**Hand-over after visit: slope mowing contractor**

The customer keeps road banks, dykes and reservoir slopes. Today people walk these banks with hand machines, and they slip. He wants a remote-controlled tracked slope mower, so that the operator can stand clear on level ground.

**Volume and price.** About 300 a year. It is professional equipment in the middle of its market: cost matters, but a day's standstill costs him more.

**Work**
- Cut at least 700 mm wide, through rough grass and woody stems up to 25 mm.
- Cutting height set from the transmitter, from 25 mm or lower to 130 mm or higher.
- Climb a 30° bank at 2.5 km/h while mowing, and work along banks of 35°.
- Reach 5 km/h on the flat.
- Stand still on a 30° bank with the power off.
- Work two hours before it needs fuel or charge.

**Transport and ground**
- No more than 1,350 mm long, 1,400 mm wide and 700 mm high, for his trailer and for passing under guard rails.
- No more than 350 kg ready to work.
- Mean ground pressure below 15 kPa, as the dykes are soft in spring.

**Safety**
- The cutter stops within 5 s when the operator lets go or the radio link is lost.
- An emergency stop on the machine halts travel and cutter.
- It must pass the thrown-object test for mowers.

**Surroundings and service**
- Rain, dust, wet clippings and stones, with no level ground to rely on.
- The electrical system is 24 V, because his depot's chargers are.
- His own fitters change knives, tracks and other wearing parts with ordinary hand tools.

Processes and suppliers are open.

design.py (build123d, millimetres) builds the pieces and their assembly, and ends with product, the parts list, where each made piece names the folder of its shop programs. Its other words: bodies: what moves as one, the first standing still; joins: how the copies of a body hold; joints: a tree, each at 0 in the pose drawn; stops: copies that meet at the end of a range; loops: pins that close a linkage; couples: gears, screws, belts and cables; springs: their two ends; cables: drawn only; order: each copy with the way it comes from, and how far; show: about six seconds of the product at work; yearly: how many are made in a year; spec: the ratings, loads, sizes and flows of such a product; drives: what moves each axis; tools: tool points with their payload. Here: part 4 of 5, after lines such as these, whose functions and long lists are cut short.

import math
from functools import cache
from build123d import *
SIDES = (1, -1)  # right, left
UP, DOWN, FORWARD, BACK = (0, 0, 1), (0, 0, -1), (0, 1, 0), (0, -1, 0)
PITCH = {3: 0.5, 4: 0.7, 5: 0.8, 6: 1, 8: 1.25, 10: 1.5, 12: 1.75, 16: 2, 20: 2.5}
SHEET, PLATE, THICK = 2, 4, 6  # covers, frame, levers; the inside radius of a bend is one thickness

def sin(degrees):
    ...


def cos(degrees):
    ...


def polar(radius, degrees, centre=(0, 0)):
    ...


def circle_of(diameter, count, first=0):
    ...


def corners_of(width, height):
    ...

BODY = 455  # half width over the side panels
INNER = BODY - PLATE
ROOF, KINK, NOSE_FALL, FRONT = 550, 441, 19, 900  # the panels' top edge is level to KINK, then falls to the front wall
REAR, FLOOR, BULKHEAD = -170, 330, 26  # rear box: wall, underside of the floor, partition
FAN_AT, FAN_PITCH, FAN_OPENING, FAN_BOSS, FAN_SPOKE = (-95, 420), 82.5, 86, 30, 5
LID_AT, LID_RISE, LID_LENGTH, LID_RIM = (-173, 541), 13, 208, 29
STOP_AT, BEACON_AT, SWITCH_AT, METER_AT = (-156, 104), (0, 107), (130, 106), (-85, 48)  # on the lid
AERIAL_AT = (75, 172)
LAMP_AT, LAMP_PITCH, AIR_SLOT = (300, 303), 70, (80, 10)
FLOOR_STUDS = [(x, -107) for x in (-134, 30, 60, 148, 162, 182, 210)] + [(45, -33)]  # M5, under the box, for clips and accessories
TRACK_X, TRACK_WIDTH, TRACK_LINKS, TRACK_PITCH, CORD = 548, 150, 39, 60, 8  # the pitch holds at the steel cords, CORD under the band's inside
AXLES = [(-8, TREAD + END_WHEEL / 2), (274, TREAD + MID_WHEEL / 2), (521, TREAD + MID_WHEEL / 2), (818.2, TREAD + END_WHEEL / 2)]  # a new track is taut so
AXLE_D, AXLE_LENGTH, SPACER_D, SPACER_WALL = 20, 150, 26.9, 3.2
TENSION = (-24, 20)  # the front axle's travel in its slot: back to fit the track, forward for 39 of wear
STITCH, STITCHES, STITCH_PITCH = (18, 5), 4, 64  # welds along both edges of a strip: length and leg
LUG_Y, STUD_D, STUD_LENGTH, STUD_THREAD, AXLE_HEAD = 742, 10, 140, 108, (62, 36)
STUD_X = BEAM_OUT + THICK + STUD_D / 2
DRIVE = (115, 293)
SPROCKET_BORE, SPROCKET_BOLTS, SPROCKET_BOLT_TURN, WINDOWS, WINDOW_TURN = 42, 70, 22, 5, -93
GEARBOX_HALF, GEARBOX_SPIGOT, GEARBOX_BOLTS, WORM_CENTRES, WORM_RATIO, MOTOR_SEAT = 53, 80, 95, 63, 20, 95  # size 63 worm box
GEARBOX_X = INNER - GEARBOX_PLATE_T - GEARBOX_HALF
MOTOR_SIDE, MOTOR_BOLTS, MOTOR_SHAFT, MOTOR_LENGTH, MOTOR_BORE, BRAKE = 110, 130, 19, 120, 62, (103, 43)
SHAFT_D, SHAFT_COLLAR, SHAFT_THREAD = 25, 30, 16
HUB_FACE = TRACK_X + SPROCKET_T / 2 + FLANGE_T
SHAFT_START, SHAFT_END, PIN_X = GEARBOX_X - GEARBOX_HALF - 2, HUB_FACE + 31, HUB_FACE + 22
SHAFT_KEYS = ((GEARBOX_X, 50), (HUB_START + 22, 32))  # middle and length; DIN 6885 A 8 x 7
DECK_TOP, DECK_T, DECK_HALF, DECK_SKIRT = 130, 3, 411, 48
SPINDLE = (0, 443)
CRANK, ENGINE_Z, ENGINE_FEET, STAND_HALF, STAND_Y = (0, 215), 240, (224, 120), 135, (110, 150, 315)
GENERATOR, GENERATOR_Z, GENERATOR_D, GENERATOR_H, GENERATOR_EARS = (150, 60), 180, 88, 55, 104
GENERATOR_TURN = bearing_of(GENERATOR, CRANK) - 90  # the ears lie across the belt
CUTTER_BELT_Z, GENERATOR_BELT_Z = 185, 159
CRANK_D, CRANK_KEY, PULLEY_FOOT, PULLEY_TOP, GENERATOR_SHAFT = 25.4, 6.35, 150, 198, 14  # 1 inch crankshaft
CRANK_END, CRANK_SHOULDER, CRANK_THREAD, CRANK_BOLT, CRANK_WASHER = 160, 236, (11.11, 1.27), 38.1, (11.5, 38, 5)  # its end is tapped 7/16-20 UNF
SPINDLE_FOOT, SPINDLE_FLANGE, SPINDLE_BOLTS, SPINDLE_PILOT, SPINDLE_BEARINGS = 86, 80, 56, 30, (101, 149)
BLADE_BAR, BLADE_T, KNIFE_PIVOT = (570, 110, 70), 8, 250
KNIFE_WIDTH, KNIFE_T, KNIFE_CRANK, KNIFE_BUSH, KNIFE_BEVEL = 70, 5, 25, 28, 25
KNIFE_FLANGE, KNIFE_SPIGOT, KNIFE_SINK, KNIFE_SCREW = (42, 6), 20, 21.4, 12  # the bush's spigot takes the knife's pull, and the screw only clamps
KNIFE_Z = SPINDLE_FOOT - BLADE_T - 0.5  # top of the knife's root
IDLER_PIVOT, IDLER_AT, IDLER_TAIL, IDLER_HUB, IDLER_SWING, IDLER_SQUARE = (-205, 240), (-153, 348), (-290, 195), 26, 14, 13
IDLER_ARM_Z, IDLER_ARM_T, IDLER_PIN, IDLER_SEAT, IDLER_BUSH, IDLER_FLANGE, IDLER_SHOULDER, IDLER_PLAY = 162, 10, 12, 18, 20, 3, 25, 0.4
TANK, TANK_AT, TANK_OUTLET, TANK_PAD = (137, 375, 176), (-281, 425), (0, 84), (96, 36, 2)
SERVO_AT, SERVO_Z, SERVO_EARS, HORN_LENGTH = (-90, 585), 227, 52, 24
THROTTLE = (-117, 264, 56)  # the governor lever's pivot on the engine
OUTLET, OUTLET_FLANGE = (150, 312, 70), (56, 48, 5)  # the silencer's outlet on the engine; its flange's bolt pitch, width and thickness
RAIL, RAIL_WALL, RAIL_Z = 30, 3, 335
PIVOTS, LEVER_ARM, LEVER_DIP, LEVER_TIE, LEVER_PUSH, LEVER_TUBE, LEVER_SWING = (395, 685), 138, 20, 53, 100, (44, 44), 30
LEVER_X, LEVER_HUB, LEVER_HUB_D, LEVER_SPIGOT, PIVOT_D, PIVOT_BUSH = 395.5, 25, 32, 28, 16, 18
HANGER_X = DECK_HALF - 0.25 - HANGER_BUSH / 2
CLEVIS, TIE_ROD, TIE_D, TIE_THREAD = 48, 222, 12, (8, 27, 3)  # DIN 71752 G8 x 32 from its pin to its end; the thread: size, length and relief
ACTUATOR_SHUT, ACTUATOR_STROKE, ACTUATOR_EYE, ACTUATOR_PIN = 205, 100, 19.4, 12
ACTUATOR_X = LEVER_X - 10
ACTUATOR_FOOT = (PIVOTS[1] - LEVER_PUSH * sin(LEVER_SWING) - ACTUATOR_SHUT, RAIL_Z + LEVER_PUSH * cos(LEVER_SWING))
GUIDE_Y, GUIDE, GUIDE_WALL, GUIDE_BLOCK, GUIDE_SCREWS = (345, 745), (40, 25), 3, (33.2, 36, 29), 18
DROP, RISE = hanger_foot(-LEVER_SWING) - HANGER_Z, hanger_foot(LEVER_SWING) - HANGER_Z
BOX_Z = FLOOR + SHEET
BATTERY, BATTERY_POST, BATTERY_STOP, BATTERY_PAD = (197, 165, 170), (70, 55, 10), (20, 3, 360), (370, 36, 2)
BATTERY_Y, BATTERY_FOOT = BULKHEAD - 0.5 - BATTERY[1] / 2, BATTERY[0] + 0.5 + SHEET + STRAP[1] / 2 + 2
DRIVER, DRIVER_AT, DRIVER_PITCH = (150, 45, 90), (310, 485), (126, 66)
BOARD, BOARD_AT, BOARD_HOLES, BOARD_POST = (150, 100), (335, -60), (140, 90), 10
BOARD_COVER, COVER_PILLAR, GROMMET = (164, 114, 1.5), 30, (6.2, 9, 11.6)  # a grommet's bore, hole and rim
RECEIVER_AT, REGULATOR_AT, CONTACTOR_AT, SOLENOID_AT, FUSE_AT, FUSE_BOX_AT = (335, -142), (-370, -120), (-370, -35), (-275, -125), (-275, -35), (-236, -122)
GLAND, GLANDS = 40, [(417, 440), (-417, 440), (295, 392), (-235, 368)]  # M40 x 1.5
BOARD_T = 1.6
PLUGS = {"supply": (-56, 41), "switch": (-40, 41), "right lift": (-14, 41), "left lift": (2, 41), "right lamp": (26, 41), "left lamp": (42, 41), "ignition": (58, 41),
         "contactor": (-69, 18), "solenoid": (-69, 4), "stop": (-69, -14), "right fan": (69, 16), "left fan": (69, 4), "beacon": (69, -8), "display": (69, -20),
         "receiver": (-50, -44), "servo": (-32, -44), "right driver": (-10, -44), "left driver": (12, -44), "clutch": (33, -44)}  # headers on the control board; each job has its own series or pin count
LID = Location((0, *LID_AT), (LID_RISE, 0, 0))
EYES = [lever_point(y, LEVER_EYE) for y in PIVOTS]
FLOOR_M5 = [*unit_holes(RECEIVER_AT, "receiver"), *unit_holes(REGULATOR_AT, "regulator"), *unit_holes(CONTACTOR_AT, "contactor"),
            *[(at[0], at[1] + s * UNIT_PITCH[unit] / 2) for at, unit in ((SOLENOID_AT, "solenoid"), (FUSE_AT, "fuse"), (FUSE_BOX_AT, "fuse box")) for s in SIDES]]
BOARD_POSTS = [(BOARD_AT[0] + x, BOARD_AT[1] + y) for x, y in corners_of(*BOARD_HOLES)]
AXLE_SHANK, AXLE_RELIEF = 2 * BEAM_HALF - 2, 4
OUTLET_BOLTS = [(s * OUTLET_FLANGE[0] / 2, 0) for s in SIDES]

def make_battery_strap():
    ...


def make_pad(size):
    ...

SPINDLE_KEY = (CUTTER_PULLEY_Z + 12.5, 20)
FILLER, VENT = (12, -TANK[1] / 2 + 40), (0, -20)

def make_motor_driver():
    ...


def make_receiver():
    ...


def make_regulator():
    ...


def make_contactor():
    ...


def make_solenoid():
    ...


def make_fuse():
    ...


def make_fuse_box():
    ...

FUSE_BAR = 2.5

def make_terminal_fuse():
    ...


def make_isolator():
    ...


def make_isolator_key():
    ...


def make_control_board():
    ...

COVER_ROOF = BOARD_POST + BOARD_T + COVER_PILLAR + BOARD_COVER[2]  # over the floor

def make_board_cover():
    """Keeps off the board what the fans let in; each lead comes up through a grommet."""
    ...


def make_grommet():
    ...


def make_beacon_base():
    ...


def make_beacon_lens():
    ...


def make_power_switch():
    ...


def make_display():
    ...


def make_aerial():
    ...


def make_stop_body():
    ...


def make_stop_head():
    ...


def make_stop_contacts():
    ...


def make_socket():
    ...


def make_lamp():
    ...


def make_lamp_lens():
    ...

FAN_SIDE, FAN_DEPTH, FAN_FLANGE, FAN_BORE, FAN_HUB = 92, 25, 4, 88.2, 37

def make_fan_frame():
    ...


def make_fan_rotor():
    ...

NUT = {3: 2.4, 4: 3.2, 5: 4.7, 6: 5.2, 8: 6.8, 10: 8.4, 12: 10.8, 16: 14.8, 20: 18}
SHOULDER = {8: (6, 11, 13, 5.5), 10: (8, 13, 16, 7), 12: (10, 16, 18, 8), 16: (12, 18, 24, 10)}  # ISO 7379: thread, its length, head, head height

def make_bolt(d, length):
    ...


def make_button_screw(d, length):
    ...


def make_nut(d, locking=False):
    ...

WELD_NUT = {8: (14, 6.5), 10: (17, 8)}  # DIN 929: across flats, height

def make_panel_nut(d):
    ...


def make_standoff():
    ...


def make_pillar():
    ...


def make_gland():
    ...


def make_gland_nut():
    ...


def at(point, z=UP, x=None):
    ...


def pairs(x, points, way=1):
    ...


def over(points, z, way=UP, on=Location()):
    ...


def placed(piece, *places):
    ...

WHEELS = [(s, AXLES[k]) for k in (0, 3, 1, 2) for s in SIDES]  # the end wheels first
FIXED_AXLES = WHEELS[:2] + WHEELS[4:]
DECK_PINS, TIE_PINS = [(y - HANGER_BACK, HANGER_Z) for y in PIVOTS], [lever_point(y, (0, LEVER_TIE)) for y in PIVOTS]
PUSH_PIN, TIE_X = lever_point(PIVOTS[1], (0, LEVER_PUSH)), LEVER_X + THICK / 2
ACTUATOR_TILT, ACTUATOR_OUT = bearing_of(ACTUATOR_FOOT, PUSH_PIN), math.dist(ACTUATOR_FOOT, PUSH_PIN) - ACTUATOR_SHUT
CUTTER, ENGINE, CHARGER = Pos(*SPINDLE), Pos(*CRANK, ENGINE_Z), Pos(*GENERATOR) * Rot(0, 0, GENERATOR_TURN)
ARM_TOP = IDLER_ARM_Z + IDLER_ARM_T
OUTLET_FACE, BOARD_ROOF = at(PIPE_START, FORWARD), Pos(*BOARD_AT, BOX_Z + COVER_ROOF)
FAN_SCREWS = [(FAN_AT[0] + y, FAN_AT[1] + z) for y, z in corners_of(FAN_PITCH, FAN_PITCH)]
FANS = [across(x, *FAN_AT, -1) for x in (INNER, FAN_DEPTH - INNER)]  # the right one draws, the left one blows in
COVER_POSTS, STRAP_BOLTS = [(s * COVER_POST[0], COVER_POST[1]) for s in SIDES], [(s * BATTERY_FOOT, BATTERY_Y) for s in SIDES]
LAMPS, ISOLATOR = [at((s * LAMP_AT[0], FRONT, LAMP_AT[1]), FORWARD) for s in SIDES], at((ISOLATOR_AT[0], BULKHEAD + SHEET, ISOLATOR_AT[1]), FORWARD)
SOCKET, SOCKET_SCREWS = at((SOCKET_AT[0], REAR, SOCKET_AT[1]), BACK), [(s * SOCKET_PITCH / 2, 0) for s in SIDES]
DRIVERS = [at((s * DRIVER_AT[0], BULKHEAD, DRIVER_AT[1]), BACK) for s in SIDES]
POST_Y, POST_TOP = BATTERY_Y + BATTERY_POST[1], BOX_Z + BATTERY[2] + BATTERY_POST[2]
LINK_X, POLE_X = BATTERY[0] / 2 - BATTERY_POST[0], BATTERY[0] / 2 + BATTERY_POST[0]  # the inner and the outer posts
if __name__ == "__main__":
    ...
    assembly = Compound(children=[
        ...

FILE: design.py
        at((-POLE_X, POST_Y, POST_TOP), UP, FORWARD) * make_terminal_fuse(),  # Charge fuse-1
        *placed(make_bolt(6, 12), *over([(x, POST_Y) for x in (POLE_X, LINK_X)], POST_TOP), *over([(-x, POST_Y) for x in (POLE_X, LINK_X)], POST_TOP + FUSE_BAR)),  # Terminal bolt
        Pos(0, BATTERY_Y, BOX_Z + BATTERY[2]) * make_pad(BATTERY_PAD),  # Battery pad-1
        Pos(0, BATTERY_Y, BOX_Z + BATTERY[2] + BATTERY_PAD[2]) * make_battery_strap(),  # Battery strap-1
        *placed(make_bolt(8, 16), *over(STRAP_BOLTS, BOX_Z + SHEET)),  # Strap bolt
        *placed(make_nut(8, True), *over(STRAP_BOLTS, FLOOR, DOWN)),  # Strap nut
        *placed(make_motor_driver(), *DRIVERS),  # Motor driver
        *placed(make_button_screw(5, 12), *[screw for place in DRIVERS for screw in over(corners_of(*DRIVER_PITCH), -SHEET, DOWN, place)]),  # Driver screw
        Pos(*RECEIVER_AT, BOX_Z) * make_receiver(),  # Receiver-1
        Pos(*REGULATOR_AT, BOX_Z) * make_regulator(),  # Regulator-1
        Pos(*CONTACTOR_AT, BOX_Z) * make_contactor(),  # Contactor-1
        at((*SOLENOID_AT, BOX_Z), UP, FORWARD) * make_solenoid(),  # Solenoid-1
        at((*FUSE_AT, BOX_Z), UP, FORWARD) * make_fuse(),  # Fuse-1
        at((*FUSE_BOX_AT, BOX_Z), UP, FORWARD) * make_fuse_box(),  # Fuse box-1
        *placed(make_button_screw(5, 16), *over(FLOOR_M5, BOX_Z + 3)),  # Floor screw
        *placed(make_nut(5, True), *over(FLOOR_M5, FLOOR, DOWN)),  # Floor nut
        Pos(*BOARD_AT, BOX_Z + BOARD_POST) * make_control_board(),  # Control board-1
        *placed(make_standoff(), *over(BOARD_POSTS, BOX_Z)),  # Standoff
        *placed(make_pillar(), *over(BOARD_POSTS, BOX_Z + BOARD_POST + BOARD_T)),  # Cover pillar
        BOARD_ROOF * make_board_cover(),  # Board cover-1
        *placed(make_grommet(), *over(PLUGS.values(), 0, UP, BOARD_ROOF)),  # Grommet
        *placed(make_button_screw(3, 6), *over(BOARD_POSTS, FLOOR, DOWN), *over(BOARD_POSTS, BOX_Z + COVER_ROOF)),  # Board screw
        ISOLATOR * make_isolator(),  # Isolator-1
        ISOLATOR * make_isolator_key(),  # Isolator key-1
        ISOLATOR * make_panel_nut(22),  # Isolator nut-1
        *placed(make_gland(), *[at((x, BULKHEAD + SHEET, z), FORWARD) for x, z in GLANDS]),  # Cable gland
        *placed(make_gland_nut(), *[at((x, BULKHEAD, z), BACK) for x, z in GLANDS]),  # Gland nut
        *placed(make_fan_frame(), *FANS),  # Fan frame
        *placed(make_fan_rotor(), *FANS),  # Fan rotor
        *placed(make_button_screw(4, 35), *pairs(BODY, FAN_SCREWS)),  # Fan screw
        *placed(make_nut(4, True), *pairs(INNER - FAN_DEPTH, FAN_SCREWS, -1)),  # Fan nut
        SOCKET * make_socket(),  # Charging socket-1
        *placed(make_button_screw(3, 10), *over(SOCKET_SCREWS, 3, UP, SOCKET)),  # Socket screw
        *placed(make_nut(3), *over(SOCKET_SCREWS, -SHEET, DOWN, SOCKET)),  # Socket nut
        *placed(make_lamp(), *LAMPS),  # Lamp
        *placed(make_lamp_lens(), *LAMPS),  # Lamp lens
        *placed(make_nut(6, True), *[nut for place in LAMPS for nut in over([(s * LAMP_PITCH / 2, 0) for s in SIDES], -SHEET, DOWN, place)]),  # Lamp nut
        LID * Pos(*STOP_AT) * make_stop_body(),  # Stop body-1
        LID * Pos(*STOP_AT) * make_stop_head(),  # Stop head-1
        LID * Pos(*STOP_AT) * make_stop_contacts(),  # Stop contacts-1
        LID * Pos(*BEACON_AT) * make_beacon_base(),  # Beacon base-1
        LID * Pos(*BEACON_AT) * make_beacon_lens(),  # Beacon lens-1
        LID * Pos(*SWITCH_AT) * make_power_switch(),  # Power switch-1
        LID * Pos(*METER_AT) * make_display(),  # Display-1
        LID * Pos(*AERIAL_AT) * make_aerial(),  # Aerial-1
        *placed(make_panel_nut(22), *over([STOP_AT, SWITCH_AT], -SHEET, DOWN, LID)),  # Switch nut
        *placed(make_panel_nut(16), *over([BEACON_AT, AERIAL_AT], -SHEET, DOWN, LID)),  # Beacon nut
        *placed(make_panel_nut(29), *over([METER_AT], -SHEET, DOWN, LID)),  # Display nut
    ])


# ---- Bill of materials: (copies, entry)
S235, DC01, C45, STAINLESS, ALUMINIUM = "mild steel S235", "steel DC01", "steel C45", "stainless steel 304", "aluminium 6061-T6"
GREY, BLUE, YELLOW_ZINC, ZINC, BLACK = "#2b2e35 paint", "#0a6fe0 paint", "brass", "zinc steel", "black plastic"
ANODISED, HARD_ANODISED, LOCKED = "black anodised aluminium", "dark grey anodised aluminium", " with thread lock"


def male(d, z0, z1, pitch=None, xy=(0, 0)):
    return {"male": True, "d": d, "pitch": pitch or PITCH[d], "from": [*xy, z0], "to": [*xy, z1]}


def female(d, z0, z1, pitch=None, xy=(0, 0)):
    return {**male(d, z0, z1, pitch, xy), "male": False}


def bought(name, material=None, finish=None, grams=None, threads=None, **more):
    words = {"material": material, "finish": finish, "grams": grams, "threads": threads}
    return {"bought": name, **{word: value for word, value in words.items() if value}, **more}


def shoulder_screw(d, length, grams, lock=""):
    thread, reach = SHOULDER[d][:2]
    return bought(f"shoulder screw {d} x {length}, M{thread}, ISO 7379, 12.9{lock}", "alloy steel 12.9", "blackened steel", grams, [male(thread, -0.22 * reach, -reach)])


def parallel_key(width, height, length):
    return bought(f"parallel key DIN6885 A {width} x {height} x {length}, steel C45", C45, "bright steel", round(0.0074 * width * height * length))


def weld_nut(d, grams):
    return bought(f"hexagon weld nut DIN 929 M{d}", "mild steel", GREY, grams, [female(d, 0, WELD_NUT[d][1])])


def panel_nut(d, pitch):
    return bought(f"panel nut M{d} x {pitch}", "PA6", BLACK, 2, [female(d, 0, 5, pitch)])


MADE = {
    "Side panel": (2, S235, GREY), "Rear wall": (1, DC01, GREY), "Bulkhead": (1, DC01, GREY), "Battery stop": (1, S235, GREY), "Hood": (1, DC01, GREY), "Cover post": (2, S235, GREY),
    "Side rail": (2, S235, GREY), "Front tube": (1, S235, GREY), "Guide channel": (4, S235, GREY), "Gearbox plate": (2, S235, GREY), "Actuator post": (2, S235, GREY),
    "Right carrier": (1, S235, GREY), "Left carrier": (1, S235, GREY), "Track beam": (2, S235, GREY), "Beam strip": (8, S235, GREY), "Tension lug": (2, S235, GREY),
    "Bumper": (1, S235, GREY), "Lid": (1, DC01, BLUE), "Top cover": (1, DC01, BLUE), "Nose cover": (1, DC01, BLUE),
    "Wheel hub": (8, S235, YELLOW_ZINC), "End rim": (8, DC01, YELLOW_ZINC), "Middle rim": (8, DC01, YELLOW_ZINC), "Wheel spacer": (8, S235, ZINC), "Wheel collar": (16, S235, YELLOW_ZINC),
    "Front axle": (2, "structural steel S355", YELLOW_ZINC), "Axle head": (2, S235, YELLOW_ZINC), "Tension stud": (2, "structural steel S355", YELLOW_ZINC),
    "Shaft housing": (2, ALUMINIUM, ANODISED), "Drive shaft": (2, "alloy steel 42CrMo4", ZINC), "Shaft ring": (3, S235, ZINC), "Sprocket hub": (2, C45, YELLOW_ZINC),
    "Sprocket": (2, C45, "blackened steel"),
    "Deck top": (1, S235, GREY), "Deck side": (2, S235, GREY), "Deck rib": (2, S235, GREY), "Engine stand": (1, S235, GREY), "Generator bracket": (1, S235, GREY), "Idler post": (2, S235, GREY),
    "Servo bracket": (1, DC01, GREY), "Guide block": (2, "acetal (POM)", BLACK), "Guard": (1, "rubber", "black rubber"), "Guard strip": (4, S235, GREY),
    "Spindle housing": (1, ALUMINIUM, ANODISED), "Spindle spacer": (1, S235, ZINC), "Spindle": (1, "alloy steel 42CrMo4", "blackened steel"), "Cutter pulley": (1, ALUMINIUM, HARD_ANODISED),
    "Blade carrier": (1, "structural steel S355", GREY), "Wrap cup": (1, S235, GREY), "Knife": (2, "alloy steel 42CrMo4", "blackened steel"), "Knife bush": (2, "case-hardening steel 16MnCr5", "blackened steel"),
    "Engine pulley": (1, ALUMINIUM, HARD_ANODISED), "Idler arm": (1, S235, ZINC), "Generator pulley": (1, ALUMINIUM, HARD_ANODISED), "Tank strap": (1, S235, GREY),
    "Rear lever": (2, S235, GREY), "Front lever": (2, S235, GREY), "Lift tube": (1, S235, GREY), "Lever hub": (4, S235, GREY), "Hanger": (4, S235, ZINC),
    "Battery strap": (1, DC01, GREY), "Control board": (1, "FR4", "green plastic"), "Post gusset": (2, S235, GREY), "Tie lug": (9, S235, GREY), "Bumper insert": (2, S235, GREY),
    "Axle bolt": (6, "structural steel S355", YELLOW_ZINC), "Toe bar": (1, S235, GREY), "Front guard": (1, "rubber", "black rubber"), "Front block": (2, "acetal (POM)", BLACK), "Guide shim": (4, S235, ZINC),
    "Tailpipe": (1, STAINLESS, "stainless steel"), "Pipe flange": (1, STAINLESS, "stainless steel"), "Pipe stay": (1, STAINLESS, "stainless steel"), "Board cover": (1, "aluminium 5052-H32", "aluminium"),
    "Tie rod": (2, "structural steel S355", ZINC), "Frame knee": (2, S235, GREY), "Idler stop": (1, S235, GREY),
    "Rear apron": (1, S235, GREY), "Front apron": (1, S235, GREY), "Apron flap": (2, "rubber", "black rubber"),
}
CUT_THREADS = {
    **{axle: [male(AXLE_D, -AXLE_SHANK - AXLE_RELIEF, -AXLE_LENGTH)] for axle in ("Front axle", "Axle bolt")}, "Tension stud": [male(STUD_D, STUD_LENGTH - STUD_THREAD, STUD_LENGTH)],
    "Drive shaft": [female(10, 0, 24), male(SHAFT_THREAD, HUB_FACE + 2 - SHAFT_START, SHAFT_END - SHAFT_START, 1.5)], "Spindle": [male(SHAFT_THREAD, PULLEY_TOP + 2 - SPINDLE_FOOT, PULLEY_TOP + 26 - SPINDLE_FOOT, 1.5)],
    "Tie rod": [male(TIE_THREAD[0], s * (TIE_ROD / 2 - TIE_THREAD[1]), s * TIE_ROD / 2) for s in SIDES],
}
PETROL_ENGINE = "single-cylinder petrol motor 452 cc, 12.5 kW at 3600 rpm, upright 25.4 crankshaft, 12 V starter, pulse fuel pump, spark arrester"
CLUTCH = "electric blade clutch and brake 24 V 48 W, 80 N m, brake 10 N m, bore 25.4, SPB pulley 125"  # stops the 0.2 kg m2 cutter in about 3 s
GEARBOX, MOTOR = "worm gearbox size 63, 20:1, hollow bore 25", "brushless motor 24 V 1000 W, 6.4 N m to 1500 rpm, field-weakened to 3000 rpm, 110 flange, with 8 N m brake and encoder"
ACTUATOR, ALTERNATOR = "ball screw actuator 24 V 60 W, 1500 N, stroke 100, with brake and adjustable end switches", "permanent magnet generator 28 V 1500 W at 7200 rpm"
FAN, STOP, KNOB = "axial fan 92 x 92 x 25 with brushless motor, 24 V 2 W", "mushroom emergency stop switch M22, 24 V 6 A, latching, two break contacts", "star knob 35, M6 x 12 stud"
SERVO, IDLER, FUEL_TANK = "sealed servo 4.8 to 6 V, 1 N m", "V idler SPB 112 on a sealed ball bearing, bore 10, hub 26 long", "fuel tank 7.5 l with roll-over vent valve, sealed cap with vacuum valve, and weighted flexible pick-up"
FOAM_STRIP = "self-adhesive foam strip 36 x 3, squeezed to 2"
MAIN_SWITCH, BEACON, LAMP = "battery isolator switch 24 V 200 A with key", "LED beacon 24 V 3 W, amber", "LED work lamp 24 V 9 W"
WHEEL_BEARING, SHAFT_BEARING, RING = "sealed ball bearing 6204 2RS, 20 x 47 x 14", "sealed ball bearing 6205 2RS C3, 25 x 52 x 15", ("bearing steel 100Cr6", "bright steel")
GEARBOX_THREADS = [{"male": False, "d": 8, "pitch": PITCH[8], "from": [s * GEARBOX_HALF, *p], "to": [s * (GEARBOX_HALF - 21), *p]} for s in SIDES for p in circle_of(GEARBOX_BOLTS, 4, 45)] \
    + [female(8, MOTOR_SEAT, MOTOR_SEAT - 14, xy=(x, y + WORM_CENTRES)) for x, y in circle_of(MOTOR_BOLTS, 4, 45)]
OUTLET_THREADS = [{"male": False, "d": 6, "pitch": PITCH[6], "from": [OUTLET[0] + x, *OUTLET[1:]], "to": [OUTLET[0] + x, OUTLET[1] - 15, OUTLET[2]]} for x, _ in OUTLET_BOLTS]
BOUGHT = {
    "Clinch nut": (7, bought("CLINCH M6")), "Knob nut": (4, bought("CLINCH M6")), "Post screw": (2, bought("ISO7380 M6x16" + LOCKED)), "Cover screw": (7, bought("ISO7380 M6x12" + LOCKED)),
    "Bumper bolt": (4, bought("hex flange bolt M10 x 50, class 8.8, zinc plated, DIN 6921", "steel, class 8.8", YELLOW_ZINC, 45, [male(10, -24, -50)])), "Bumper nut": (4, bought("ISO7040 M10")),
    "Floor stud": (len(FLOOR_STUDS), bought("STUD M5x15")), "Stud nut": (len(FLOOR_STUDS), bought("ISO7040 M5")),
    "Stitch weld": (16 * STITCHES, bought("MIG filler wire G3Si1, laid as a fillet weld 18 long", "mild steel", GREY, 2)),
    "Lid seal": (1, bought("self-adhesive EPDM foam strip 15 x 6", "foam", "black rubber", 11)), "Star knob": (4, bought(KNOB, "PA6", BLACK, 9)), "Knob stud": (4, bought(KNOB, "steel", ZINC, 6, [male(6, 0, -12)])),

    "Wheel bearing outer ring": (16, bought(WHEEL_BEARING, *RING, 75)), "Wheel bearing inner ring": (16, bought(WHEEL_BEARING, *RING, 31)),
    "Tension nut": (2, bought("ISO4032 M10", finish=YELLOW_ZINC)), "Tension washer": (2, bought("ISO7089 M10", finish=YELLOW_ZINC)), "Tension lock nut": (2, bought("ISO7040 M10", finish=YELLOW_ZINC)),
    "Axle washer": (8, bought("ISO7089 M20", finish=YELLOW_ZINC)), "Axle nut": (8, bought("ISO7040 M20", finish=YELLOW_ZINC)),
    "Track": (2, bought("rubber track 150 x 60 x 39 with steel cords and bars", "rubber", "black rubber", 12000, flexible=True)),

    "Gearbox case": (2, bought(GEARBOX, "aluminium", "#26324a paint", 3500, GEARBOX_THREADS)), "Worm wheel": (2, bought(GEARBOX, "bronze", "bright steel", 1800)), "Worm": (2, bought(GEARBOX, "steel", "bright steel", 900)),
    "Motor stator": (2, bought(MOTOR, "aluminium", "black paint", 4200)), "Motor rotor": (2, bought(MOTOR, "steel", "bright steel", 2100)),
    "Motor brake": (2, bought(MOTOR, "steel", "black paint", 1400)), "Motor encoder": (2, bought(MOTOR, "PA6", BLACK, 100)),
    "Motor key": (2, parallel_key(6, 6, 28)), "Motor screw": (8, bought("ISO4762 M8x25" + LOCKED)), "Gearbox screw": (8, bought("ISO4762 M8x40" + LOCKED)),
    "Gearbox key": (2, parallel_key(8, 7, SHAFT_KEYS[0][1])), "Hub key": (2, parallel_key(8, 7, SHAFT_KEYS[1][1])),
    "Shaft bearing outer ring": (2, bought(SHAFT_BEARING, *RING, 88)), "Shaft bearing inner ring": (2, bought(SHAFT_BEARING, *RING, 40)),
    "End washer": (2, bought("hardened countersunk shaft end washer 10.5 x 32 x 7", C45, ZINC, 32)), "End screw": (2, bought("ISO10642 M10x25" + LOCKED)),
    "Sprocket washer": (8, bought("ISO7089 M10", finish=YELLOW_ZINC)), "Sprocket bolt": (8, bought("ISO4017 M10x20" + LOCKED, finish=YELLOW_ZINC)),
    "Shaft washer": (3, bought("heavy washer DIN 7349, 17 x 40 x 6", C45, YELLOW_ZINC, 48)),
    "Slotted nut": (2, bought("slotted nut DIN 935 M16 x 1.5", "steel, class 8", YELLOW_ZINC, 36, [female(SHAFT_THREAD, 0, 13, 1.5)])),
    "Split pin": (2, bought("opened split pin ISO1234 4 x 40, zinc-plated steel", "mild steel", ZINC, 4, set=True)),

    "Block screw": (8, bought("ISO4762 M6x35")), "Block nut": (8, bought("ISO7040 M6")),
    "Catch bolt": (4, shoulder_screw(8, GUIDE[0], 23)), "Catch washer": (4, bought("ISO7089 M6")), "Catch nut": (4, bought("ISO7040 M6")),
    "Guard bolt": (20, bought("ISO4017 M8x25")), "Guard nut": (20, bought("ISO7040 M8")), "Housing bolt": (4, bought("ISO4017 M8x25")), "Housing nut": (4, bought("ISO7040 M8")),
    "Spindle bearing outer ring": (2, bought(SHAFT_BEARING, *RING, 88)), "Spindle bearing inner ring": (2, bought(SHAFT_BEARING, *RING, 40)),

    "Spindle key": (1, parallel_key(8, 7, SPINDLE_KEY[1])), "Spindle nut": (1, bought("ISO10511 M16x1.5")), "Carrier washer": (4, bought("ISO7089 M10")), "Carrier bolt": (4, bought("ISO4017 M10x20" + LOCKED)),
    "Knife bolt": (2, bought("ISO10642 M12x45, class 10.9" + LOCKED)), "Knife washer": (2, bought("heavy washer DIN 7349, 13 x 30 x 6", C45, ZINC, 27)),
    "Knife nut": (2, bought("full-height lock nut ISO 7040 M12, class 10", "steel, class 10", ZINC, 19, [female(KNIFE_SCREW, 0, NUT[KNIFE_SCREW])])),

    "Engine block": (1, bought(PETROL_ENGINE, "aluminium", "#3a3d42 paint", 14500, [female(10, 0, 28, xy=p) for p in corners_of(*ENGINE_FEET)])),
    "Crankshaft": (1, bought(PETROL_ENGINE, "steel", "bright steel", 8500, [female(CRANK_THREAD[0], CRANK_END - ENGINE_Z, CRANK_END - ENGINE_Z + CRANK_BOLT, CRANK_THREAD[1])])), "Engine grille": (1, bought(PETROL_ENGINE, "PA6", BLACK, 90)),
    "Engine screen": (1, bought(PETROL_ENGINE, "PA6", BLACK, 60)), "Engine shroud": (1, bought(PETROL_ENGINE, "PA6", BLACK, 1200)), "Air cleaner": (1, bought(PETROL_ENGINE, "PP", BLACK, 700)),
    "Silencer": (1, bought(PETROL_ENGINE, "steel", "blackened steel", 2400, OUTLET_THREADS)), "Starter": (1, bought(PETROL_ENGINE, "steel", "black paint", 1800)), "Oil filter": (1, bought(PETROL_ENGINE, "steel", "black paint", 250)),
    "Throttle lever": (1, bought(PETROL_ENGINE, "steel", ZINC, 15)), "Engine washer": (4, bought("ISO7089 M10")), "Engine bolt": (4, bought("ISO4017 M10x25" + LOCKED)),
    "Crank key": (1, bought("square key 1/4 inch, 70 long", C45, "bright steel", 21)), "Crank washer": (1, bought("hardened crankshaft washer 11.5 x 38 x 5", C45, ZINC, 40)),
    "Crank bolt": (1, bought("hexagon bolt 7/16-20 UNF x 1 1/2, grade 8" + LOCKED, "steel, class 10.9", ZINC, 40, [male(CRANK_THREAD[0], 0, -CRANK_BOLT, CRANK_THREAD[1])])),
    "Clutch rotor": (1, bought(CLUTCH, "steel", ZINC, 1050)), "Clutch pulley": (1, bought(CLUTCH, "steel", ZINC, 1200)), "Clutch field": (1, bought(CLUTCH, "steel", "black paint", 1350)),
    "Pipe bolt": (2, bought("ISO4017 M6x16, stainless A2")), "Stay bolt": (2, bought("ISO4017 M8x20")), "Stay nut": (2, bought("ISO7040 M8")),
    "Cutter belt": (1, bought("cogged V-belt XPB, 16.3 x 13, datum length 1080", "rubber", "black rubber", 195, flexible=True)),
    "Generator belt": (1, bought("cogged V-belt XPZ, 9.7 x 8, datum length 670", "rubber", "black rubber", 45, flexible=True)),
    "Idler bush": (1, bought("flanged sintered bush 12 x 18 x 20, flange 24 x 3", "sintered bronze", "bronze", 23)),
    "Idler screw": (2, shoulder_screw(IDLER_PIN, IDLER_SHOULDER, 46, LOCKED)), "Tail screw": (1, shoulder_screw(IDLER_PIN, 16, 38, LOCKED)),
    "Idler wheel": (1, bought(IDLER, "steel", ZINC, 480)), "Idler sleeve": (1, bought(IDLER, "steel", ZINC, 40)), "Idler bolt": (1, bought("ISO4017 M10x35" + LOCKED)),
    "Idler spring": (1, bought("extension spring, wire 4, outside 28, 26 coils, free length 148, 7.3 N/mm", "spring steel", ZINC, 210)),  # 500 N here hold 300 N in the slack run
    "Generator housing": (1, bought(ALTERNATOR, "aluminium", "#c9bfb0 paint", 1400)),
    "Generator rotor": (1, bought(ALTERNATOR, "steel", "bright steel", 900, [female(5, PULLEY_FOOT + 1 - GENERATOR_Z, PULLEY_FOOT + 16 - GENERATOR_Z)])),
    "Generator key": (1, parallel_key(5, 5, 16)), "Generator washer": (1, bought("hardened shaft end washer 5.3 x 20 x 3", C45, ZINC, 7)), "Generator screw": (1, bought("ISO4017 M5x16" + LOCKED)),
    "Generator bolt": (2, bought("ISO4017 M8x40")), "Generator nut": (2, bought("ISO7040 M8")),
    "Tank": (1, bought(FUEL_TANK, "HDPE", BLACK, 1220, [male(48, TANK[2] + 6, TANK[2] + 22, 4, FILLER)])), "Tank cap": (1, bought(FUEL_TANK, "HDPE", BLACK, 35, [female(48, -16, 0, 4)])),
    "Tank pad": (1, bought(FOAM_STRIP, "foam", "black rubber", 2)), "Tank bolt": (2, bought("ISO4017 M8x16")), "Tank nut": (2, bought("ISO7040 M8")),
    "Servo case": (1, bought(SERVO, "PA6", BLACK, 58)), "Servo horn": (1, bought(SERVO, "aluminium", "aluminium", 4)), "Servo screw": (2, bought("ISO7380 M4x8" + LOCKED)), "Servo nut": (2, bought("CLINCH M4")),

    "Lever bush": (4, bought("wrapped composite bush 16 x 18 x 20", "mild steel strip with sintered bronze and PTFE lining", "tin-plated steel", 8)),
    "Pivot screw": (4, shoulder_screw(PIVOT_D, 60, 140)), "Pivot washer": (4, bought("ISO7089 M12")), "Pivot nut": (4, bought("ISO7040 M12")),
    "Hanger bush": (8, bought("polyurethane bush 10 x 22 x 9, 90 Shore A", "TPU", "black rubber", 4)),
    "Eye screw": (4, shoulder_screw(10, 10, 20, LOCKED)), "Eye nut": (4, weld_nut(8, 5)), "Deck screw": (4, shoulder_screw(10, 10, 20, LOCKED)), "Deck nut": (4, bought("ISO4032 M8")),
    "Clevis": (4, bought("clevis DIN 71752 G8 x 32", "steel", ZINC, 54, [female(8, 32, CLEVIS)])), "Clevis nut": (4, bought("ISO4032 M8")),
    "Tie screw": (4, shoulder_screw(8, 16, 14)), "Tie washer": (4, bought("ISO7089 M6")), "Tie nut": (4, bought("ISO7040 M6")),
    "Actuator housing": (2, bought(ACTUATOR, "aluminium", "aluminium", 800)), "Actuator motor": (2, bought(ACTUATOR, "steel", "black paint", 380)), "Actuator rod": (2, bought(ACTUATOR, "stainless steel", "chrome", 300)),
    "Foot screw": (2, shoulder_screw(ACTUATOR_PIN, 20, 42, LOCKED)), "Push screw": (2, shoulder_screw(ACTUATOR_PIN, 20, 42, LOCKED)), "Push nut": (2, weld_nut(10, 10)),

    "Battery": (2, bought("sealed lead-acid battery 12 V 40 Ah", "ABS", BLACK, 12200, [female(6, POST_TOP - BOX_Z, POST_TOP - BOX_Z - 15, xy=(s * BATTERY_POST[0], BATTERY_POST[1])) for s in SIDES])),
    "Terminal bolt": (4, bought("ISO4017 M6x12")), "Starter fuse": (1, bought("battery terminal fuse 58 V 125 A on its bar", "tinned copper", BLACK, 90)),
    "Charge fuse": (1, bought("battery terminal fuse 58 V 75 A on its bar", "tinned copper", BLACK, 90)), "Battery pad": (1, bought(FOAM_STRIP, "foam", "black rubber", 6)),
    "Strap bolt": (2, bought("ISO4017 M8x16")), "Strap nut": (2, bought("ISO7040 M8")),
    "Motor driver": (2, bought("brushless motor driver 24 V, 60 A, 90 A peak, with field weakening, encoder input and brake output", "aluminium", ANODISED, 750, [female(5, 0, 12, xy=p) for p in corners_of(*DRIVER_PITCH)])),
    "Driver screw": (8, bought("ISO7380 M5x12" + LOCKED)), "Receiver": (1, bought("2.4 GHz receiver 5 V, 10 channels, with failsafe", "ABS", BLACK, 40)),
    "Regulator": (1, bought("rectifier and regulator 28 V 55 A", "aluminium", "aluminium", 480)), "Contactor": (1, bought("contactor 200 A, coil 24 V 0.3 A", "PA6", BLACK, 430)),
    "Solenoid": (1, bought("starter solenoid 150 A, coil 24 V 1 A", "steel", ZINC, 200)), "Fuse": (1, bought("bolt-down fuse 32 V 150 A in its holder", "PA6", BLACK, 70)),
    "Fuse box": (1, bought("two-way blade fuse box 32 V with two 15 A fuses", "PA6", BLACK, 35)), "Floor screw": (12, bought("ISO7380 M5x16")), "Floor nut": (12, bought("ISO7040 M5")),
    "Standoff": (4, bought("hexagon standoff M3 x 10, female-female, nickel-plated brass", "brass", "nickel", 2, [female(3, 0, BOARD_POST)])), "Board screw": (8, bought("ISO7380 M3x6" + LOCKED)),
    "Cover pillar": (4, bought("hexagon standoff M3 x 30, male-female, nickel-plated brass", "brass", "nickel", 6, [male(3, 0, -6), female(3, COVER_PILLAR, COVER_PILLAR - 8)])),
    "Grommet": (len(PLUGS), bought("split membrane grommet for a 9 hole, leads 3 to 6", "rubber EPDM", "black rubber", 0.3)),
    "Isolator": (1, bought(MAIN_SWITCH, "PA6", BLACK, 130, [male(22, -SHEET, 14, 1.5)])), "Isolator key": (1, bought(MAIN_SWITCH, "PA6", "red plastic", 8)), "Isolator nut": (1, panel_nut(22, 1.5)),
    "Cable gland": (4, bought("cable gland M40 x 1.5 with a multi-hole seal, nylon, IP68", "PA6", BLACK, 80, [male(GLAND, 0, -14, 1.5)])),
    "Gland nut": (4, bought("gland locknut M40 x 1.5, nylon", "PA6", BLACK, 10, [female(GLAND, 0, 9.5, 1.5)])),
    "Fan frame": (2, bought(FAN, "PBT", BLACK, 65)), "Fan rotor": (2, bought(FAN, "PBT", BLACK, 30)), "Fan screw": (8, bought("ISO7380 M4x35", finish=YELLOW_ZINC)), "Fan nut": (8, bought("ISO10511 M4")),
    "Charging socket": (1, bought("charging socket 24 V 10 A with a sprung flap", "PA6", BLACK, 25)), "Socket screw": (2, bought("ISO7380 M3x10" + LOCKED)), "Socket nut": (2, bought("ISO4032 M3")),
    "Lamp": (2, bought(LAMP, "aluminium", "black paint", 140, [male(6, 0, -13, xy=(s * LAMP_PITCH / 2, 0)) for s in SIDES])), "Lamp lens": (2, bought(LAMP, "PC", "clear", 14)), "Lamp nut": (4, bought("ISO7040 M6")),
    "Stop body": (1, bought(STOP, "PA6", "yellow plastic", 14, [male(22, 0, -13, 1.5)])), "Stop head": (1, bought(STOP, "PA6", "#d0202a plastic", 16)), "Stop contacts": (1, bought(STOP, "PA6", BLACK, 28)),
    "Beacon base": (1, bought(BEACON, "ABS", BLACK, 60, [male(16, 0, -22, 1.5)])), "Beacon lens": (1, bought(BEACON, "PC", "#ff8a00 plastic", 30)),
    "Power switch": (1, bought("rotary switch 22 mm, 24 V 10 A", "PA6", BLACK, 35, [male(22, 0, -14, 1.5)])),
    "Display": (1, bought("round digital battery and hour meter 24 V", "ABS", BLACK, 30, [male(29, 0, -20, 1.5)])), "Aerial": (1, bought("2.4 GHz puck aerial", "ABS", BLACK, 35, [male(16, 0, -10, 1.5)])),
    "Switch nut": (2, panel_nut(22, 1.5)), "Beacon nut": (2, panel_nut(16, 1.5)), "Display nut": (1, panel_nut(29, 1.5)),
}
COUNT = {piece: entry[0] for piece, entry in {**MADE, **BOUGHT}.items()}


def copies(pieces, k=0, of=1):
    """The copies of pieces (a list with commas) that belong to the k-th of so many like sets; "Piece-2" stands for itself."""
    names = []
    for piece in pieces.split(", "):
        count = COUNT.get(piece, 0) // of
        names += [f"{piece}-{k * count + n + 1}" for n in range(count)] if piece in COUNT else [piece]
    return names


def one(piece, k=0):
    return f"{piece}-{k + 1}"


def rims(w):
    return copies("End rim", w, 4) if w < 4 else copies("Middle rim", w - 4, 4)


def joined(kind, piece, others):
    return [[other, piece, kind] for other in others]


HANDS = list(enumerate(zip(SIDES, ("right", "left"))))
WHEEL_NAMES = [f"{hand} {station} wheel" for station in ("rear", "front", "second", "third") for hand in ("right", "left")]
CORNERS = [(2 * k + j, s, j, f"{hand} {end}") for k, (s, hand) in HANDS for j, end in enumerate(("rear", "front"))]  # of the lift


# ---- Order of assembly
def put(names, way=None, travel=100, **more):
    return {"put": copies(names) if isinstance(names, str) else names, **({"from": list(way), "travel": travel} if way else {}), **more}


def threaded_in(names, *moves):
    """For what goes round a corner: the moves from its place outward."""
    return put(names, path=[list(move) for move in moves])


def group(name, *steps):
    return {"group": name, "steps": list(steps)}


def both(pieces, way=1, travel=80):
    """The right copies come from the right and the left ones from the left; way -1 brings them from the middle."""
    return [put(copies(pieces, k, 2), (s * way, 0, 0), travel) for k, (s, _) in HANDS]


def bolted(bolts, nuts, way, travel=60):
    return [put(bolts, way, travel), put(nuts, [-v for v in way], 30)]


RIGHT, LEFT = (1, 0, 0), (-1, 0, 0)
LID_UP, SLOPE_UP = (0, -sin(LID_RISE), cos(LID_RISE)), (0, sin(NOSE_FALL), cos(NOSE_FALL))
LID_DOWN, SLOPE_DOWN = [-v for v in LID_UP], [-v for v in SLOPE_UP]

FRAME_STEPS = [
    put("Rear wall"), put("Floor stud", UP, 20), put("Bulkhead", UP, 300), put("Battery stop", UP, 300),
    *[step for k, (s, hand) in HANDS for step in (group(f"{hand} panel", put([one("Side panel", k)]), put(copies("Knob nut, Gearbox plate", k, 2), (-s, 0, 0), 20)), put([f"@{hand} panel"], (s, 0, 0), 80))],
    put("Frame knee", DOWN, 250), put("Rear apron", BACK), put("Front apron", FORWARD), put("Side rail", UP, 300), put("Front tube", UP, 300), put("Guide channel", DOWN, 250), *both("Actuator post", -1, 30), put("Post gusset", UP, 30), put(copies("Tie lug")[:6], UP, 30),
    group("hood", put("Hood"), put("Clinch nut", SLOPE_DOWN, 20), put("Cover post", UP, 20)), put(["@hood"], UP, 350),
    put("Right carrier", RIGHT), put("Left carrier", LEFT), *both("Track beam"), *both("Beam strip"), *both("Stitch weld", 1, 20), *both("Tension lug"),
]
BOX_STEPS = [
    *bolted("Cable gland", "Gland nut", FORWARD, 30), put("Isolator", BACK, 30), put("Isolator nut", FORWARD, 30), put("Isolator key", FORWARD, 30),
    put("Stud nut", DOWN, 20), put("Receiver, Regulator, Contactor, Solenoid, Fuse, Fuse box", UP, 60), *bolted("Floor screw", "Floor nut", UP, 30), put("Standoff", UP, 30), put(copies("Board screw", 0, 2), DOWN, 30),
    *both("Fan frame, Fan rotor", -1, 30), *both("Fan screw"), *both("Fan nut", -1, 15),
    put("Control board", UP, 30), put("Cover pillar", UP, 30), group("board cover", put("Board cover"), put("Grommet", UP, 10)), put(["@board cover"], UP, 250), put(copies("Board screw", 1, 2), UP, 30),
    put("Motor driver", UP, 200), put("Driver screw", FORWARD, 30), put("Charging socket", BACK), *bolted("Socket screw", "Socket nut", BACK),
]


def drive_steps(k, s, hand):
    out, inward = (s, 0, 0), (-s, 0, 0)

    def own(pieces):
        return copies(pieces, k, 2)
    key_way = (0, *polar(1, SPROCKET_BOLT_TURN - 45))
    off_its_spigot = [(-22, 0, 0), (0, 34, 0)] if s > 0 else [(62, 0, 0)]  # and clear of the cable glands, so that it lifts out
    return [
        group(f"{hand} motor", put(own("Motor stator, Motor rotor, Motor brake, Motor encoder")), put(own("Motor key"), RIGHT, 20)),
        group(f"{hand} gearmotor", put(own("Gearbox case, Worm wheel, Worm")), put([f"@{hand} motor"], UP), put(own("Motor screw"), UP, 200)),
        threaded_in([f"@{hand} gearmotor"], *off_its_spigot, (0, 0, 400)), put(own("Shaft housing"), out), put(own("Gearbox screw"), out),
        group(f"{hand} shaft", put(own("Drive shaft")), put(own("Shaft bearing outer ring, Shaft bearing inner ring"), out, 120), put(own("Gearbox key"), key_way, 20)),
        put([f"@{hand} shaft"], out, 300), put([one("End washer", k)], inward, 20), put([one("End screw", k)], inward, 40), put([one("Shaft ring", k)], out, 100), put(own("Hub key"), key_way, 20),
        group(f"{hand} sprocket", put(own("Sprocket hub")), put(own("Sprocket"), inward, 50), put(own("Sprocket washer"), out, 20), put(own("Sprocket bolt"), out, 40)),
        put([f"@{hand} sprocket"], out, 120), put([one("Shaft washer", k)], out, 50), put(own("Slotted nut"), out, 50), put(own("Split pin"), key_way, 40),
    ]


def wheel_steps(w):
    s, name, collars = WHEELS[w][0], WHEEL_NAMES[w], copies("Wheel collar", w, 8)
    bearings = [copies("Wheel bearing outer ring, Wheel bearing inner ring", 2 * w + j, 16) for j in (0, 1)]
    steps = [group(name, put([one("Wheel hub", w)]), put(rims(w)[:1], RIGHT, 40), put(rims(w)[1:], LEFT, 40), put(bearings[0], RIGHT, 30), put([one("Wheel spacer", w)], LEFT, 110), put(bearings[1], LEFT, 30),
                   put(collars[:1], RIGHT, 20), put(collars[1:], LEFT, 20)), put([f"@{name}"], DOWN, 200)]
    if WHEELS[w] in FIXED_AXLES:
        steps.append(put([one("Axle bolt", FIXED_AXLES.index(WHEELS[w]))], (s, 0, 0), 180))
    else:
        k = w % 2
        steps += [group(f"{name} axle", put([one("Front axle", k)]), put([one("Axle head", k)], (s, 0, 0), 20), put([one("Tension stud", k)], (s, 0, 0), 20),
                        *[put([one(piece, k)], BACK) for piece in ("Tension nut", "Tension washer", "Tension lock nut")]), put([f"@{name} axle"], (s, 0, 0), 180)]
    return steps + [put([one("Axle washer", w)], (-s, 0, 0), 40), put([one("Axle nut", w)], (-s, 0, 0), 40)]


def hub_steps(n, s):
    return [put([one("Lever hub", n)], (s, 0, 0), 30), put([one("Eye nut", n)], (-s, 0, 0), 20), put([one("Lever bush", n)], (s, 0, 0), 30)]


LINKAGE_STEPS = [
    put("Lift tube"), *both("Front lever", 1, 20), *both("Push nut", 1, 20), *[step for n, s, j, _ in CORNERS if j for step in hub_steps(n, s)],
    *[step for k, (s, hand) in HANDS for step in (
        group(f"{hand} tie", put([one("Tie rod", k)]), *[put([one(piece, 2 * k + j)], way, 60) for piece in ("Clevis nut", "Clevis") for j, way in enumerate((BACK, FORWARD))]), put([f"@{hand} tie"], BACK, 60),
        group(f"{hand} rear lever", put([one("Rear lever", k)]), *hub_steps(2 * k, s)), put([f"@{hand} rear lever"], BACK, 60))],
    *both("Tie screw", 1, 35), *both("Tie washer", -1, 20), *both("Tie nut", -1, 20),
]
LIFT_STEPS = [
    group("linkage", *LINKAGE_STEPS), put(["@linkage"], DOWN, 400), *both("Pivot screw", 1, 100), *both("Pivot washer", -1, 30), *both("Pivot nut", -1, 30),
    *both("Actuator housing, Actuator motor, Actuator rod", -1, 60), *both("Foot screw", -1, 50), *both("Push screw", -1, 50),
]
DECK_STEPS = [
    put("Deck top"), put("Deck side-1", RIGHT), put("Toe bar", LEFT), put("Deck side-2", LEFT), put("Deck rib", UP), put(copies("Tie lug")[6:], UP, 30), put("Idler stop", UP, 30), put("Generator bracket, Idler post", UP, 150), put("Engine stand", UP, 150),
    group("servo bracket", put("Servo bracket"), put("Servo nut", DOWN, 20)), put(["@servo bracket"], UP, 150),
    *both("Guide shim"), *both("Guide block, Front block"), *both("Block screw"), *both("Block nut", -1, 20),
    *[step for n, s, _, name in CORNERS for step in (group(f"{name} hanger", put([one("Hanger", n)]), put(copies("Hanger bush", n, 4), RIGHT, 20)), put([f"@{name} hanger"], UP, 60))], *both("Deck screw", -1, 40), *both("Deck nut", 1, 20),
    group("spindle", put("Spindle housing"), put("Spindle bearing outer ring-1, Spindle bearing inner ring-1", DOWN, 40), put("Spindle spacer", UP), put("Spindle bearing outer ring-2, Spindle bearing inner ring-2", UP, 40)),
    put(["@spindle"], UP), *bolted("Housing bolt", "Housing nut", UP), put("Spindle", DOWN, 200), put("Shaft ring-3", UP), put("Spindle key", RIGHT, 20),
    group("idler", put("Idler arm"), put("Idler bush", DOWN, 30)), put(["@idler"], UP, 150), put("Idler spring", UP, 60), put("Idler screw, Tail screw", UP, 50), put("Idler wheel, Idler sleeve", LEFT, 60), put("Idler bolt", UP, 50),
    put("Cutter pulley", UP), put("Shaft washer-3", UP), put("Spindle nut", UP), put("Servo case, Servo horn", UP, 50), put("Servo screw", UP, 30),
    put("Tank, Tank cap", UP, 300), group("tank strap", put("Tank strap"), put("Tank pad", DOWN, 300)), put(["@tank strap"], UP, 300), *bolted("Tank bolt", "Tank nut", DOWN),
    group("generator", put("Generator housing, Generator rotor"), put("Generator key", (*polar(1, GENERATOR_TURN), 0), 20), put("Generator pulley", DOWN, 40), put("Generator washer", DOWN, 20), put("Generator screw", DOWN, 30)),
    put(["@generator"], UP), *bolted("Generator bolt", "Generator nut", DOWN, 100),
    group("engine", put("Engine block, Crankshaft, Engine screen, Engine shroud, Engine grille, Air cleaner, Silencer, Starter, Oil filter, Throttle lever"), put("Crank key", RIGHT, 20),
          put("Clutch rotor, Clutch pulley, Clutch field", DOWN), put("Engine pulley", DOWN, 40), put("Crank washer", DOWN, 20), put("Crank bolt", DOWN, 60)),
    put(["@engine"], UP, 300), put("Engine washer", DOWN, 160), put("Engine bolt", DOWN, 160),
    put("Cutter belt", in_place="wound"), put("Generator belt", in_place="wound"),  # endless: each is slipped under the engine's pulley; the idler, swung back to the engine stand, frees 32 of the cutter's
    group("tailpipe", put("Tailpipe"), put("Pipe flange", BACK, 20)), put(["@tailpipe"], FORWARD, 60), put("Pipe bolt", FORWARD, 30), put("Pipe stay", FORWARD), *bolted("Stay bolt", "Stay nut", DOWN),
    group("blades", put("Blade carrier"), put("Wrap cup", UP, 30), put("Knife", DOWN, 30), put("Knife bush", DOWN, 30), put("Knife bolt", DOWN, 60), put("Knife washer", UP, 30), put("Knife nut", UP, 30)),
    put(["@blades"], DOWN), put("Carrier washer", DOWN, 30), put("Carrier bolt", DOWN, 40),
    *[step for k, (guard, way) in enumerate((("Guard", BACK), ("Front guard", FORWARD))) for step in (put(guard, way, 40), put([one("Guard strip", k)], way, 40), *bolted(copies("Guard bolt", k, 4), copies("Guard nut", k, 4), way))],
]
LID_STEPS = [
    put("Lid"), put("Lid seal", LID_DOWN, 50), put("Stop body, Stop head", LID_UP, 60), put("Beacon base, Beacon lens", LID_UP, 60), put("Power switch, Display, Aerial", LID_UP, 60),
    put("Switch nut, Beacon nut, Display nut", LID_DOWN, 60), put("Stop contacts", LID_DOWN, 30),
]
ORDER = [
    *FRAME_STEPS, *BOX_STEPS, *[step for k, (s, hand) in HANDS for step in drive_steps(k, s, hand)], *[step for w in range(len(WHEELS)) for step in wheel_steps(w)], *LIFT_STEPS,
    put("Lamp, Lamp lens", FORWARD, 40), put("Lamp nut", BACK, 30),
    *[step for k, way in enumerate((BACK, FORWARD)) for step in (put([one("Apron flap", k)], way, 40), put([one("Guard strip", k + 2)], way, 40), *bolted(copies("Guard bolt", k + 2, 4), copies("Guard nut", k + 2, 4), way))],
    group("deck", *DECK_STEPS), put(["@deck"], DOWN, 600), *both("Eye screw", 1, 120),
    *[put(copies(piece)[j::2], (0, side * k, 0), travel) for j, k in enumerate(SIDES) for piece, side, travel in (("Catch bolt", -1, 60), ("Catch washer", 1, 20), ("Catch nut", 1, 20))],
    put("Track", in_place="wound"),  # endless: it is levered on from the side while the front wheel stands at the back of its slot
    put("Battery-1", UP, 300), put("Battery-2", UP, 300), group("battery strap", put("Battery strap"), put("Battery pad", DOWN, 200)), put(["@battery strap"], UP, 300), *bolted("Strap bolt", "Strap nut", UP),
    put("Starter fuse, Charge fuse", UP, 50), put("Terminal bolt", UP, 50),
    group("bumper", put("Bumper"), put("Bumper insert", FORWARD, 100)), put(["@bumper"], BACK, 250), *both("Bumper bolt"), *[threaded_in(copies("Bumper nut", k, 2), (-30 * s, 0, 0), (0, -40, 0), (0, 0, -400)) for k, (s, _) in HANDS],  # up behind the rear apron's flap
    put("Nose cover", SLOPE_UP), put("Top cover", UP), put("Post screw", UP, 30), put("Cover screw", SLOPE_UP, 30), group("lid", *LID_STEPS), put(["@lid"], LID_UP, 120), *both("Star knob, Knob stud"),
]


def steps_of(steps):
    return [name for step in steps for name in (steps_of(step["steps"]) if "group" in step else step["put"]) if not name.startswith("@")]


# ---- What moves
BODIES = {
    "cutter": copies("Spindle, Spindle bearing inner ring, Spindle spacer, Shaft ring-3, Spindle key, Cutter pulley, Shaft washer-3, Spindle nut, Blade carrier, Wrap cup, Carrier washer, Carrier bolt, Knife bush, Knife bolt, Knife washer, Knife nut"),
    "crank": copies("Crankshaft, Engine screen, Crank key, Clutch rotor, Engine pulley, Crank washer, Crank bolt"), "clutch": copies("Clutch pulley"),
    "generator rotor": copies("Generator rotor, Generator key, Generator pulley, Generator washer, Generator screw"),
    "idler arm": copies("Idler arm, Idler bush, Tail screw, Idler sleeve, Idler bolt"), "idler wheel": copies("Idler wheel"), "servo horn": copies("Servo horn"), "governor": copies("Throttle lever"), "stop head": copies("Stop head"),
    "front levers": copies("Front lever, Lift tube, Push screw, Push nut") + [name for n in (1, 3) for name in copies("Lever hub, Lever bush, Eye screw, Eye nut", n, 4)],
    **{name: [one("Wheel hub", w), *rims(w), *copies("Wheel bearing outer ring", w, 8)] for w, name in enumerate(WHEEL_NAMES)},
    **{f"{name} hanger": copies("Hanger, Hanger bush", n, 4) for n, _, _, name in CORNERS},
}
JOINTS, LOOPS, COUPLES, DRIVES = [], [], [], []


def hinge(name, on, point, axis=RIGHT, moves=None, **more):
    JOINTS.append({"name": name, "type": "hinge", "on": on, "moves": moves or name, "at": list(point), "axis": list(axis), **more})


def slide(name, on, point, axis, travel, moves=None, **more):
    JOINTS.append({"name": name, "type": "slide", "on": on, "moves": moves or name, "at": list(point), "axis": list(axis), "range": list(travel), **more})


def loop(a, b, point):
    LOOPS.append({"between": [a, b], "at": list(point), "axis": list(RIGHT)})


slide("cutting height", "frame", (*SPINDLE, DECK_TOP), UP, (DROP, RISE), "deck")  # the actuators' end switches are set 1 short of the stops at both ends
hinge("front levers", "frame", (0, PIVOTS[1], RAIL_Z), LEFT)  # the levers swing 30 degrees each way, as far as the deck lets them
hinge("engine", "deck", (*CRANK, ENGINE_Z), DOWN, "crank")
hinge("clutch", "deck", (*CRANK, CUTTER_BELT_Z), DOWN)
hinge("cutter", "deck", (*SPINDLE, DECK_TOP), DOWN)
hinge("generator", "deck", (*GENERATOR, GENERATOR_Z), DOWN, "generator rotor")
hinge("idler arm", "deck", (*IDLER_PIVOT, ARM_TOP), UP, range=[-IDLER_SWING, 0])  # a new belt holds it at 0; it follows one that is 29 longer to the idler stop
hinge("idler wheel", "idler arm", (*IDLER_AT, CUTTER_BELT_Z), UP)
hinge("throttle", "deck", (SERVO_AT[0] + 10, SERVO_AT[1], SERVO_Z + 10), UP, "servo horn", range=[-30, 30])
GOVERNOR = (ENGINE * Pos(THROTTLE)).position
hinge("governor", "deck", GOVERNOR, UP)  # swings as far as the servo's horn
slide("stop", "frame", (LID * Pos(*STOP_AT, 7)).position, LID_UP, (-5, 0), "stop head", holds_by=["Stop head-1", "Stop body-1"])
for k, (s, hand) in HANDS:  # the track is slackened by running the front nut forward; the range ends at a new track, though the slot has 20 more for a worn one
    BODIES[f"{hand} tensioner"] = [*copies("Front axle, Axle head, Tension stud, Tension washer, Tension lock nut", k, 2), *copies("Wheel bearing inner ring, Wheel spacer, Wheel collar, Axle washer, Axle nut", 2 + k, 8)]
    BODIES[f"{hand} nut"], turn = [one("Tension nut", k)], -TENSION[0] * 360 / PITCH[STUD_D]
    slide(f"{hand} tensioner", "frame", (s * TRACK_X, *AXLES[3]), FORWARD, (TENSION[0], 0), after={f"{hand} nut": turn}, holds_by=[one("Tension nut", k), one("Tension lug", k)])
    JOINTS.append({"name": f"{hand} nut", "type": "screw", "on": f"{hand} tensioner", "moves": f"{hand} nut", "at": [s * STUD_X, LUG_Y, AXLES[3][1]], "axis": list(FORWARD), "pitch": PITCH[STUD_D], "range": [0, turn]})
for w, (s, axle) in enumerate(WHEELS):
    hinge(WHEEL_NAMES[w], "frame" if (s, axle) in FIXED_AXLES else f"{'right' if s > 0 else 'left'} tensioner", (s * TRACK_X, *axle), LEFT)
for k, (s, hand) in HANDS:
    BODIES[f"{hand} sprocket"] = copies("Worm wheel, Drive shaft, Gearbox key, Hub key, Shaft bearing inner ring, Sprocket hub, Sprocket, Sprocket washer, Sprocket bolt, Slotted nut, Split pin", k, 2) + [one(piece, k) for piece in ("Shaft ring", "Shaft washer", "End washer", "End screw")]
    BODIES[f"{hand} rotor"] = copies("Motor rotor, Motor key, Worm", k, 2)
    BODIES[f"{hand} rear lever"] = [one("Rear lever", k), *copies("Lever hub, Lever bush, Eye screw, Eye nut", 2 * k, 4)]
    BODIES[f"{hand} tie"] = copies("Tie rod, Clevis, Clevis nut, Tie screw, Tie washer, Tie nut", k, 2)
    BODIES[f"{hand} actuator"], BODIES[f"{hand} rod"] = copies("Actuator housing, Actuator motor", k, 2), [one("Actuator rod", k)]
    BODIES[f"{hand} knife"], BODIES[f"{hand} fan"] = [one("Knife", k)], [one("Fan rotor", k)]
    hinge(f"{hand} track", "frame", (s * TRACK_X, *DRIVE), LEFT, f"{hand} sprocket")
    hinge(f"{hand} rotor", "frame", (s * GEARBOX_X, DRIVE[0] + WORM_CENTRES, DRIVE[1] + MOTOR_SEAT), UP)
    hinge(f"{hand} rear lever", "frame", (s * (LEVER_X + LEVER_HUB / 2), PIVOTS[0], RAIL_Z), LEFT)
    hinge(f"{hand} tie", "front levers", (s * TIE_X, *TIE_PINS[1]))
    hinge(f"{hand} actuator", "frame", (s * ACTUATOR_X, *ACTUATOR_FOOT))
    hinge(f"{hand} knife", "cutter", (SPINDLE[0] + s * KNIFE_PIVOT, SPINDLE[1], KNIFE_Z - KNIFE_T / 2), UP)
    hinge(f"{hand} fan", "frame", (s * (INNER - FAN_DEPTH / 2), *FAN_AT))
    slide(f"{hand} lift", f"{hand} actuator", (s * ACTUATOR_X, *polar(150, ACTUATOR_TILT, ACTUATOR_FOOT)), (0, *polar(1, ACTUATOR_TILT)), (-ACTUATOR_OUT, ACTUATOR_STROKE - ACTUATOR_OUT), f"{hand} rod")
    loop(f"{hand} tie", f"{hand} rear lever", (s * TIE_X, *TIE_PINS[0]))
    loop(f"{hand} rod", "front levers", (s * ACTUATOR_X, *PUSH_PIN))
    COUPLES.append({"follows": f"{hand} rotor", "drive": f"{hand} track", "ratio": WORM_RATIO, "between": [one("Worm", k), one("Worm wheel", k)], "unit": True})
    COUPLES += [{"follows": WHEEL_NAMES[w], "drive": f"{hand} track", "between": [rims(w)[0], one("Sprocket", k)], "belt": one("Track", k)} for w in range(k, len(WHEELS), 2)]
    DRIVES += [{"joint": f"{hand} track", "by": copies("Motor stator, Motor rotor", k, 2), "rated": 102, "peak": 140, "speed": 900, "brake": True},  # 6.4 N m x 20 x 0.8 up to 3 km/h, half that at 6; a 30 degree bank asks 96
               {"joint": f"{hand} fan", "by": copies("Fan frame, Fan rotor", k, 2), "rated": 0.004, "peak": 0.008, "speed": 16800}]
for n, s, j, name in CORNERS:
    hinge(f"{name} hanger", "front levers" if j else f"{name} lever", (s * HANGER_X, *EYES[j]))
    loop(f"{name} hanger", "deck", (s * HANGER_X, *DECK_PINS[j]))
COUPLES += [{"follows": "clutch", "drive": "engine", "ratio": 1, "between": ["Clutch pulley-1", "Clutch rotor-1"], "friction": True},  # engaged, as in mowing
            {"follows": "cutter", "drive": "clutch", "between": ["Cutter pulley-1", "Clutch pulley-1"], "belt": "Cutter belt-1"},
            {"follows": "idler wheel", "drive": "clutch", "between": ["Idler wheel-1", "Clutch pulley-1"], "belt": "Cutter belt-1"},
            {"follows": "generator", "drive": "engine", "between": ["Generator pulley-1", "Engine pulley-1"], "belt": "Generator belt-1"},
            {"follows": "governor", "drive": "throttle", "ratio": 1, "cable": True}]  # a stiff wire that pushes and pulls
DRIVES += [*[{"joint": "cutting height", "by": copies("Actuator housing, Actuator rod", k, 2), "rated": 950, "peak": 1270, "speed": 8, "brake": True} for k, _ in HANDS],  # they drive their rods; their 1500 N is given at the deck
           {"joint": "engine", "by": copies("Engine block, Crankshaft"), "rated": 30, "peak": 33, "speed": 21600}, {"joint": "throttle", "by": copies("Servo case, Servo horn"), "rated": 0.4, "peak": 1, "speed": 300}]
MOVING = {name for names in BODIES.values() for name in names}
BODIES = {"frame": ["Side panel-1"], "deck": [name for name in steps_of(DECK_STEPS) if name not in MOVING], **BODIES}

JOINS = [
    *joined("weld", "Rear wall-1", copies("Side panel, Bulkhead, Battery stop, Frame knee")), *joined("weld", "Bulkhead-1", copies("Side panel")), *joined("weld", "Hood-1", copies("Side panel, Cover post")),
    *joined("weld", "Rear apron-1", copies("Side panel")), *joined("weld", "Front apron-1", copies("Side panel")),
    *joined("press", "Hood-1", copies("Clinch nut")), *joined("press", "Rear wall-1", copies("Floor stud")), *joined("weld", "Front tube-1", copies("Side rail, Side panel")), *joined("weld", "Bumper-1", copies("Bumper insert")),
    *joined("weld", "Deck rib-1", copies("Tie lug-7, Idler stop")), *joined("weld", "Deck rib-2", copies("Tie lug-8, Tie lug-9")), ["Tank pad-1", "Tank strap-1", "glue"], ["Lid seal-1", "Lid-1", "glue"],
    *joined("weld", "Deck top-1", copies("Deck side, Deck rib, Engine stand, Generator bracket, Idler post, Servo bracket")), *[join for side in copies("Deck side") for join in joined("weld", side, copies("Deck rib, Toe bar"))],
    ["Engine stand-1", "Deck rib-1", "weld"], ["Pipe flange-1", "Tailpipe-1", "weld"], *joined("press", "Servo bracket-1", copies("Servo nut")), *joined("snap", "Board cover-1", copies("Grommet")),
    ["Battery pad-1", "Battery strap-1", "glue"], ["Servo bracket-1", "Deck rib-2", "weld"], ["Wrap cup-1", "Blade carrier-1", "weld"], *joined("weld", "Lift tube-1", copies("Front lever")), ["Idler bush-1", "Idler arm-1", "press"],
    *joined("press", "Spindle housing-1", copies("Spindle bearing outer ring")), *joined("press", "Spindle-1", copies("Spindle bearing inner ring")),
]
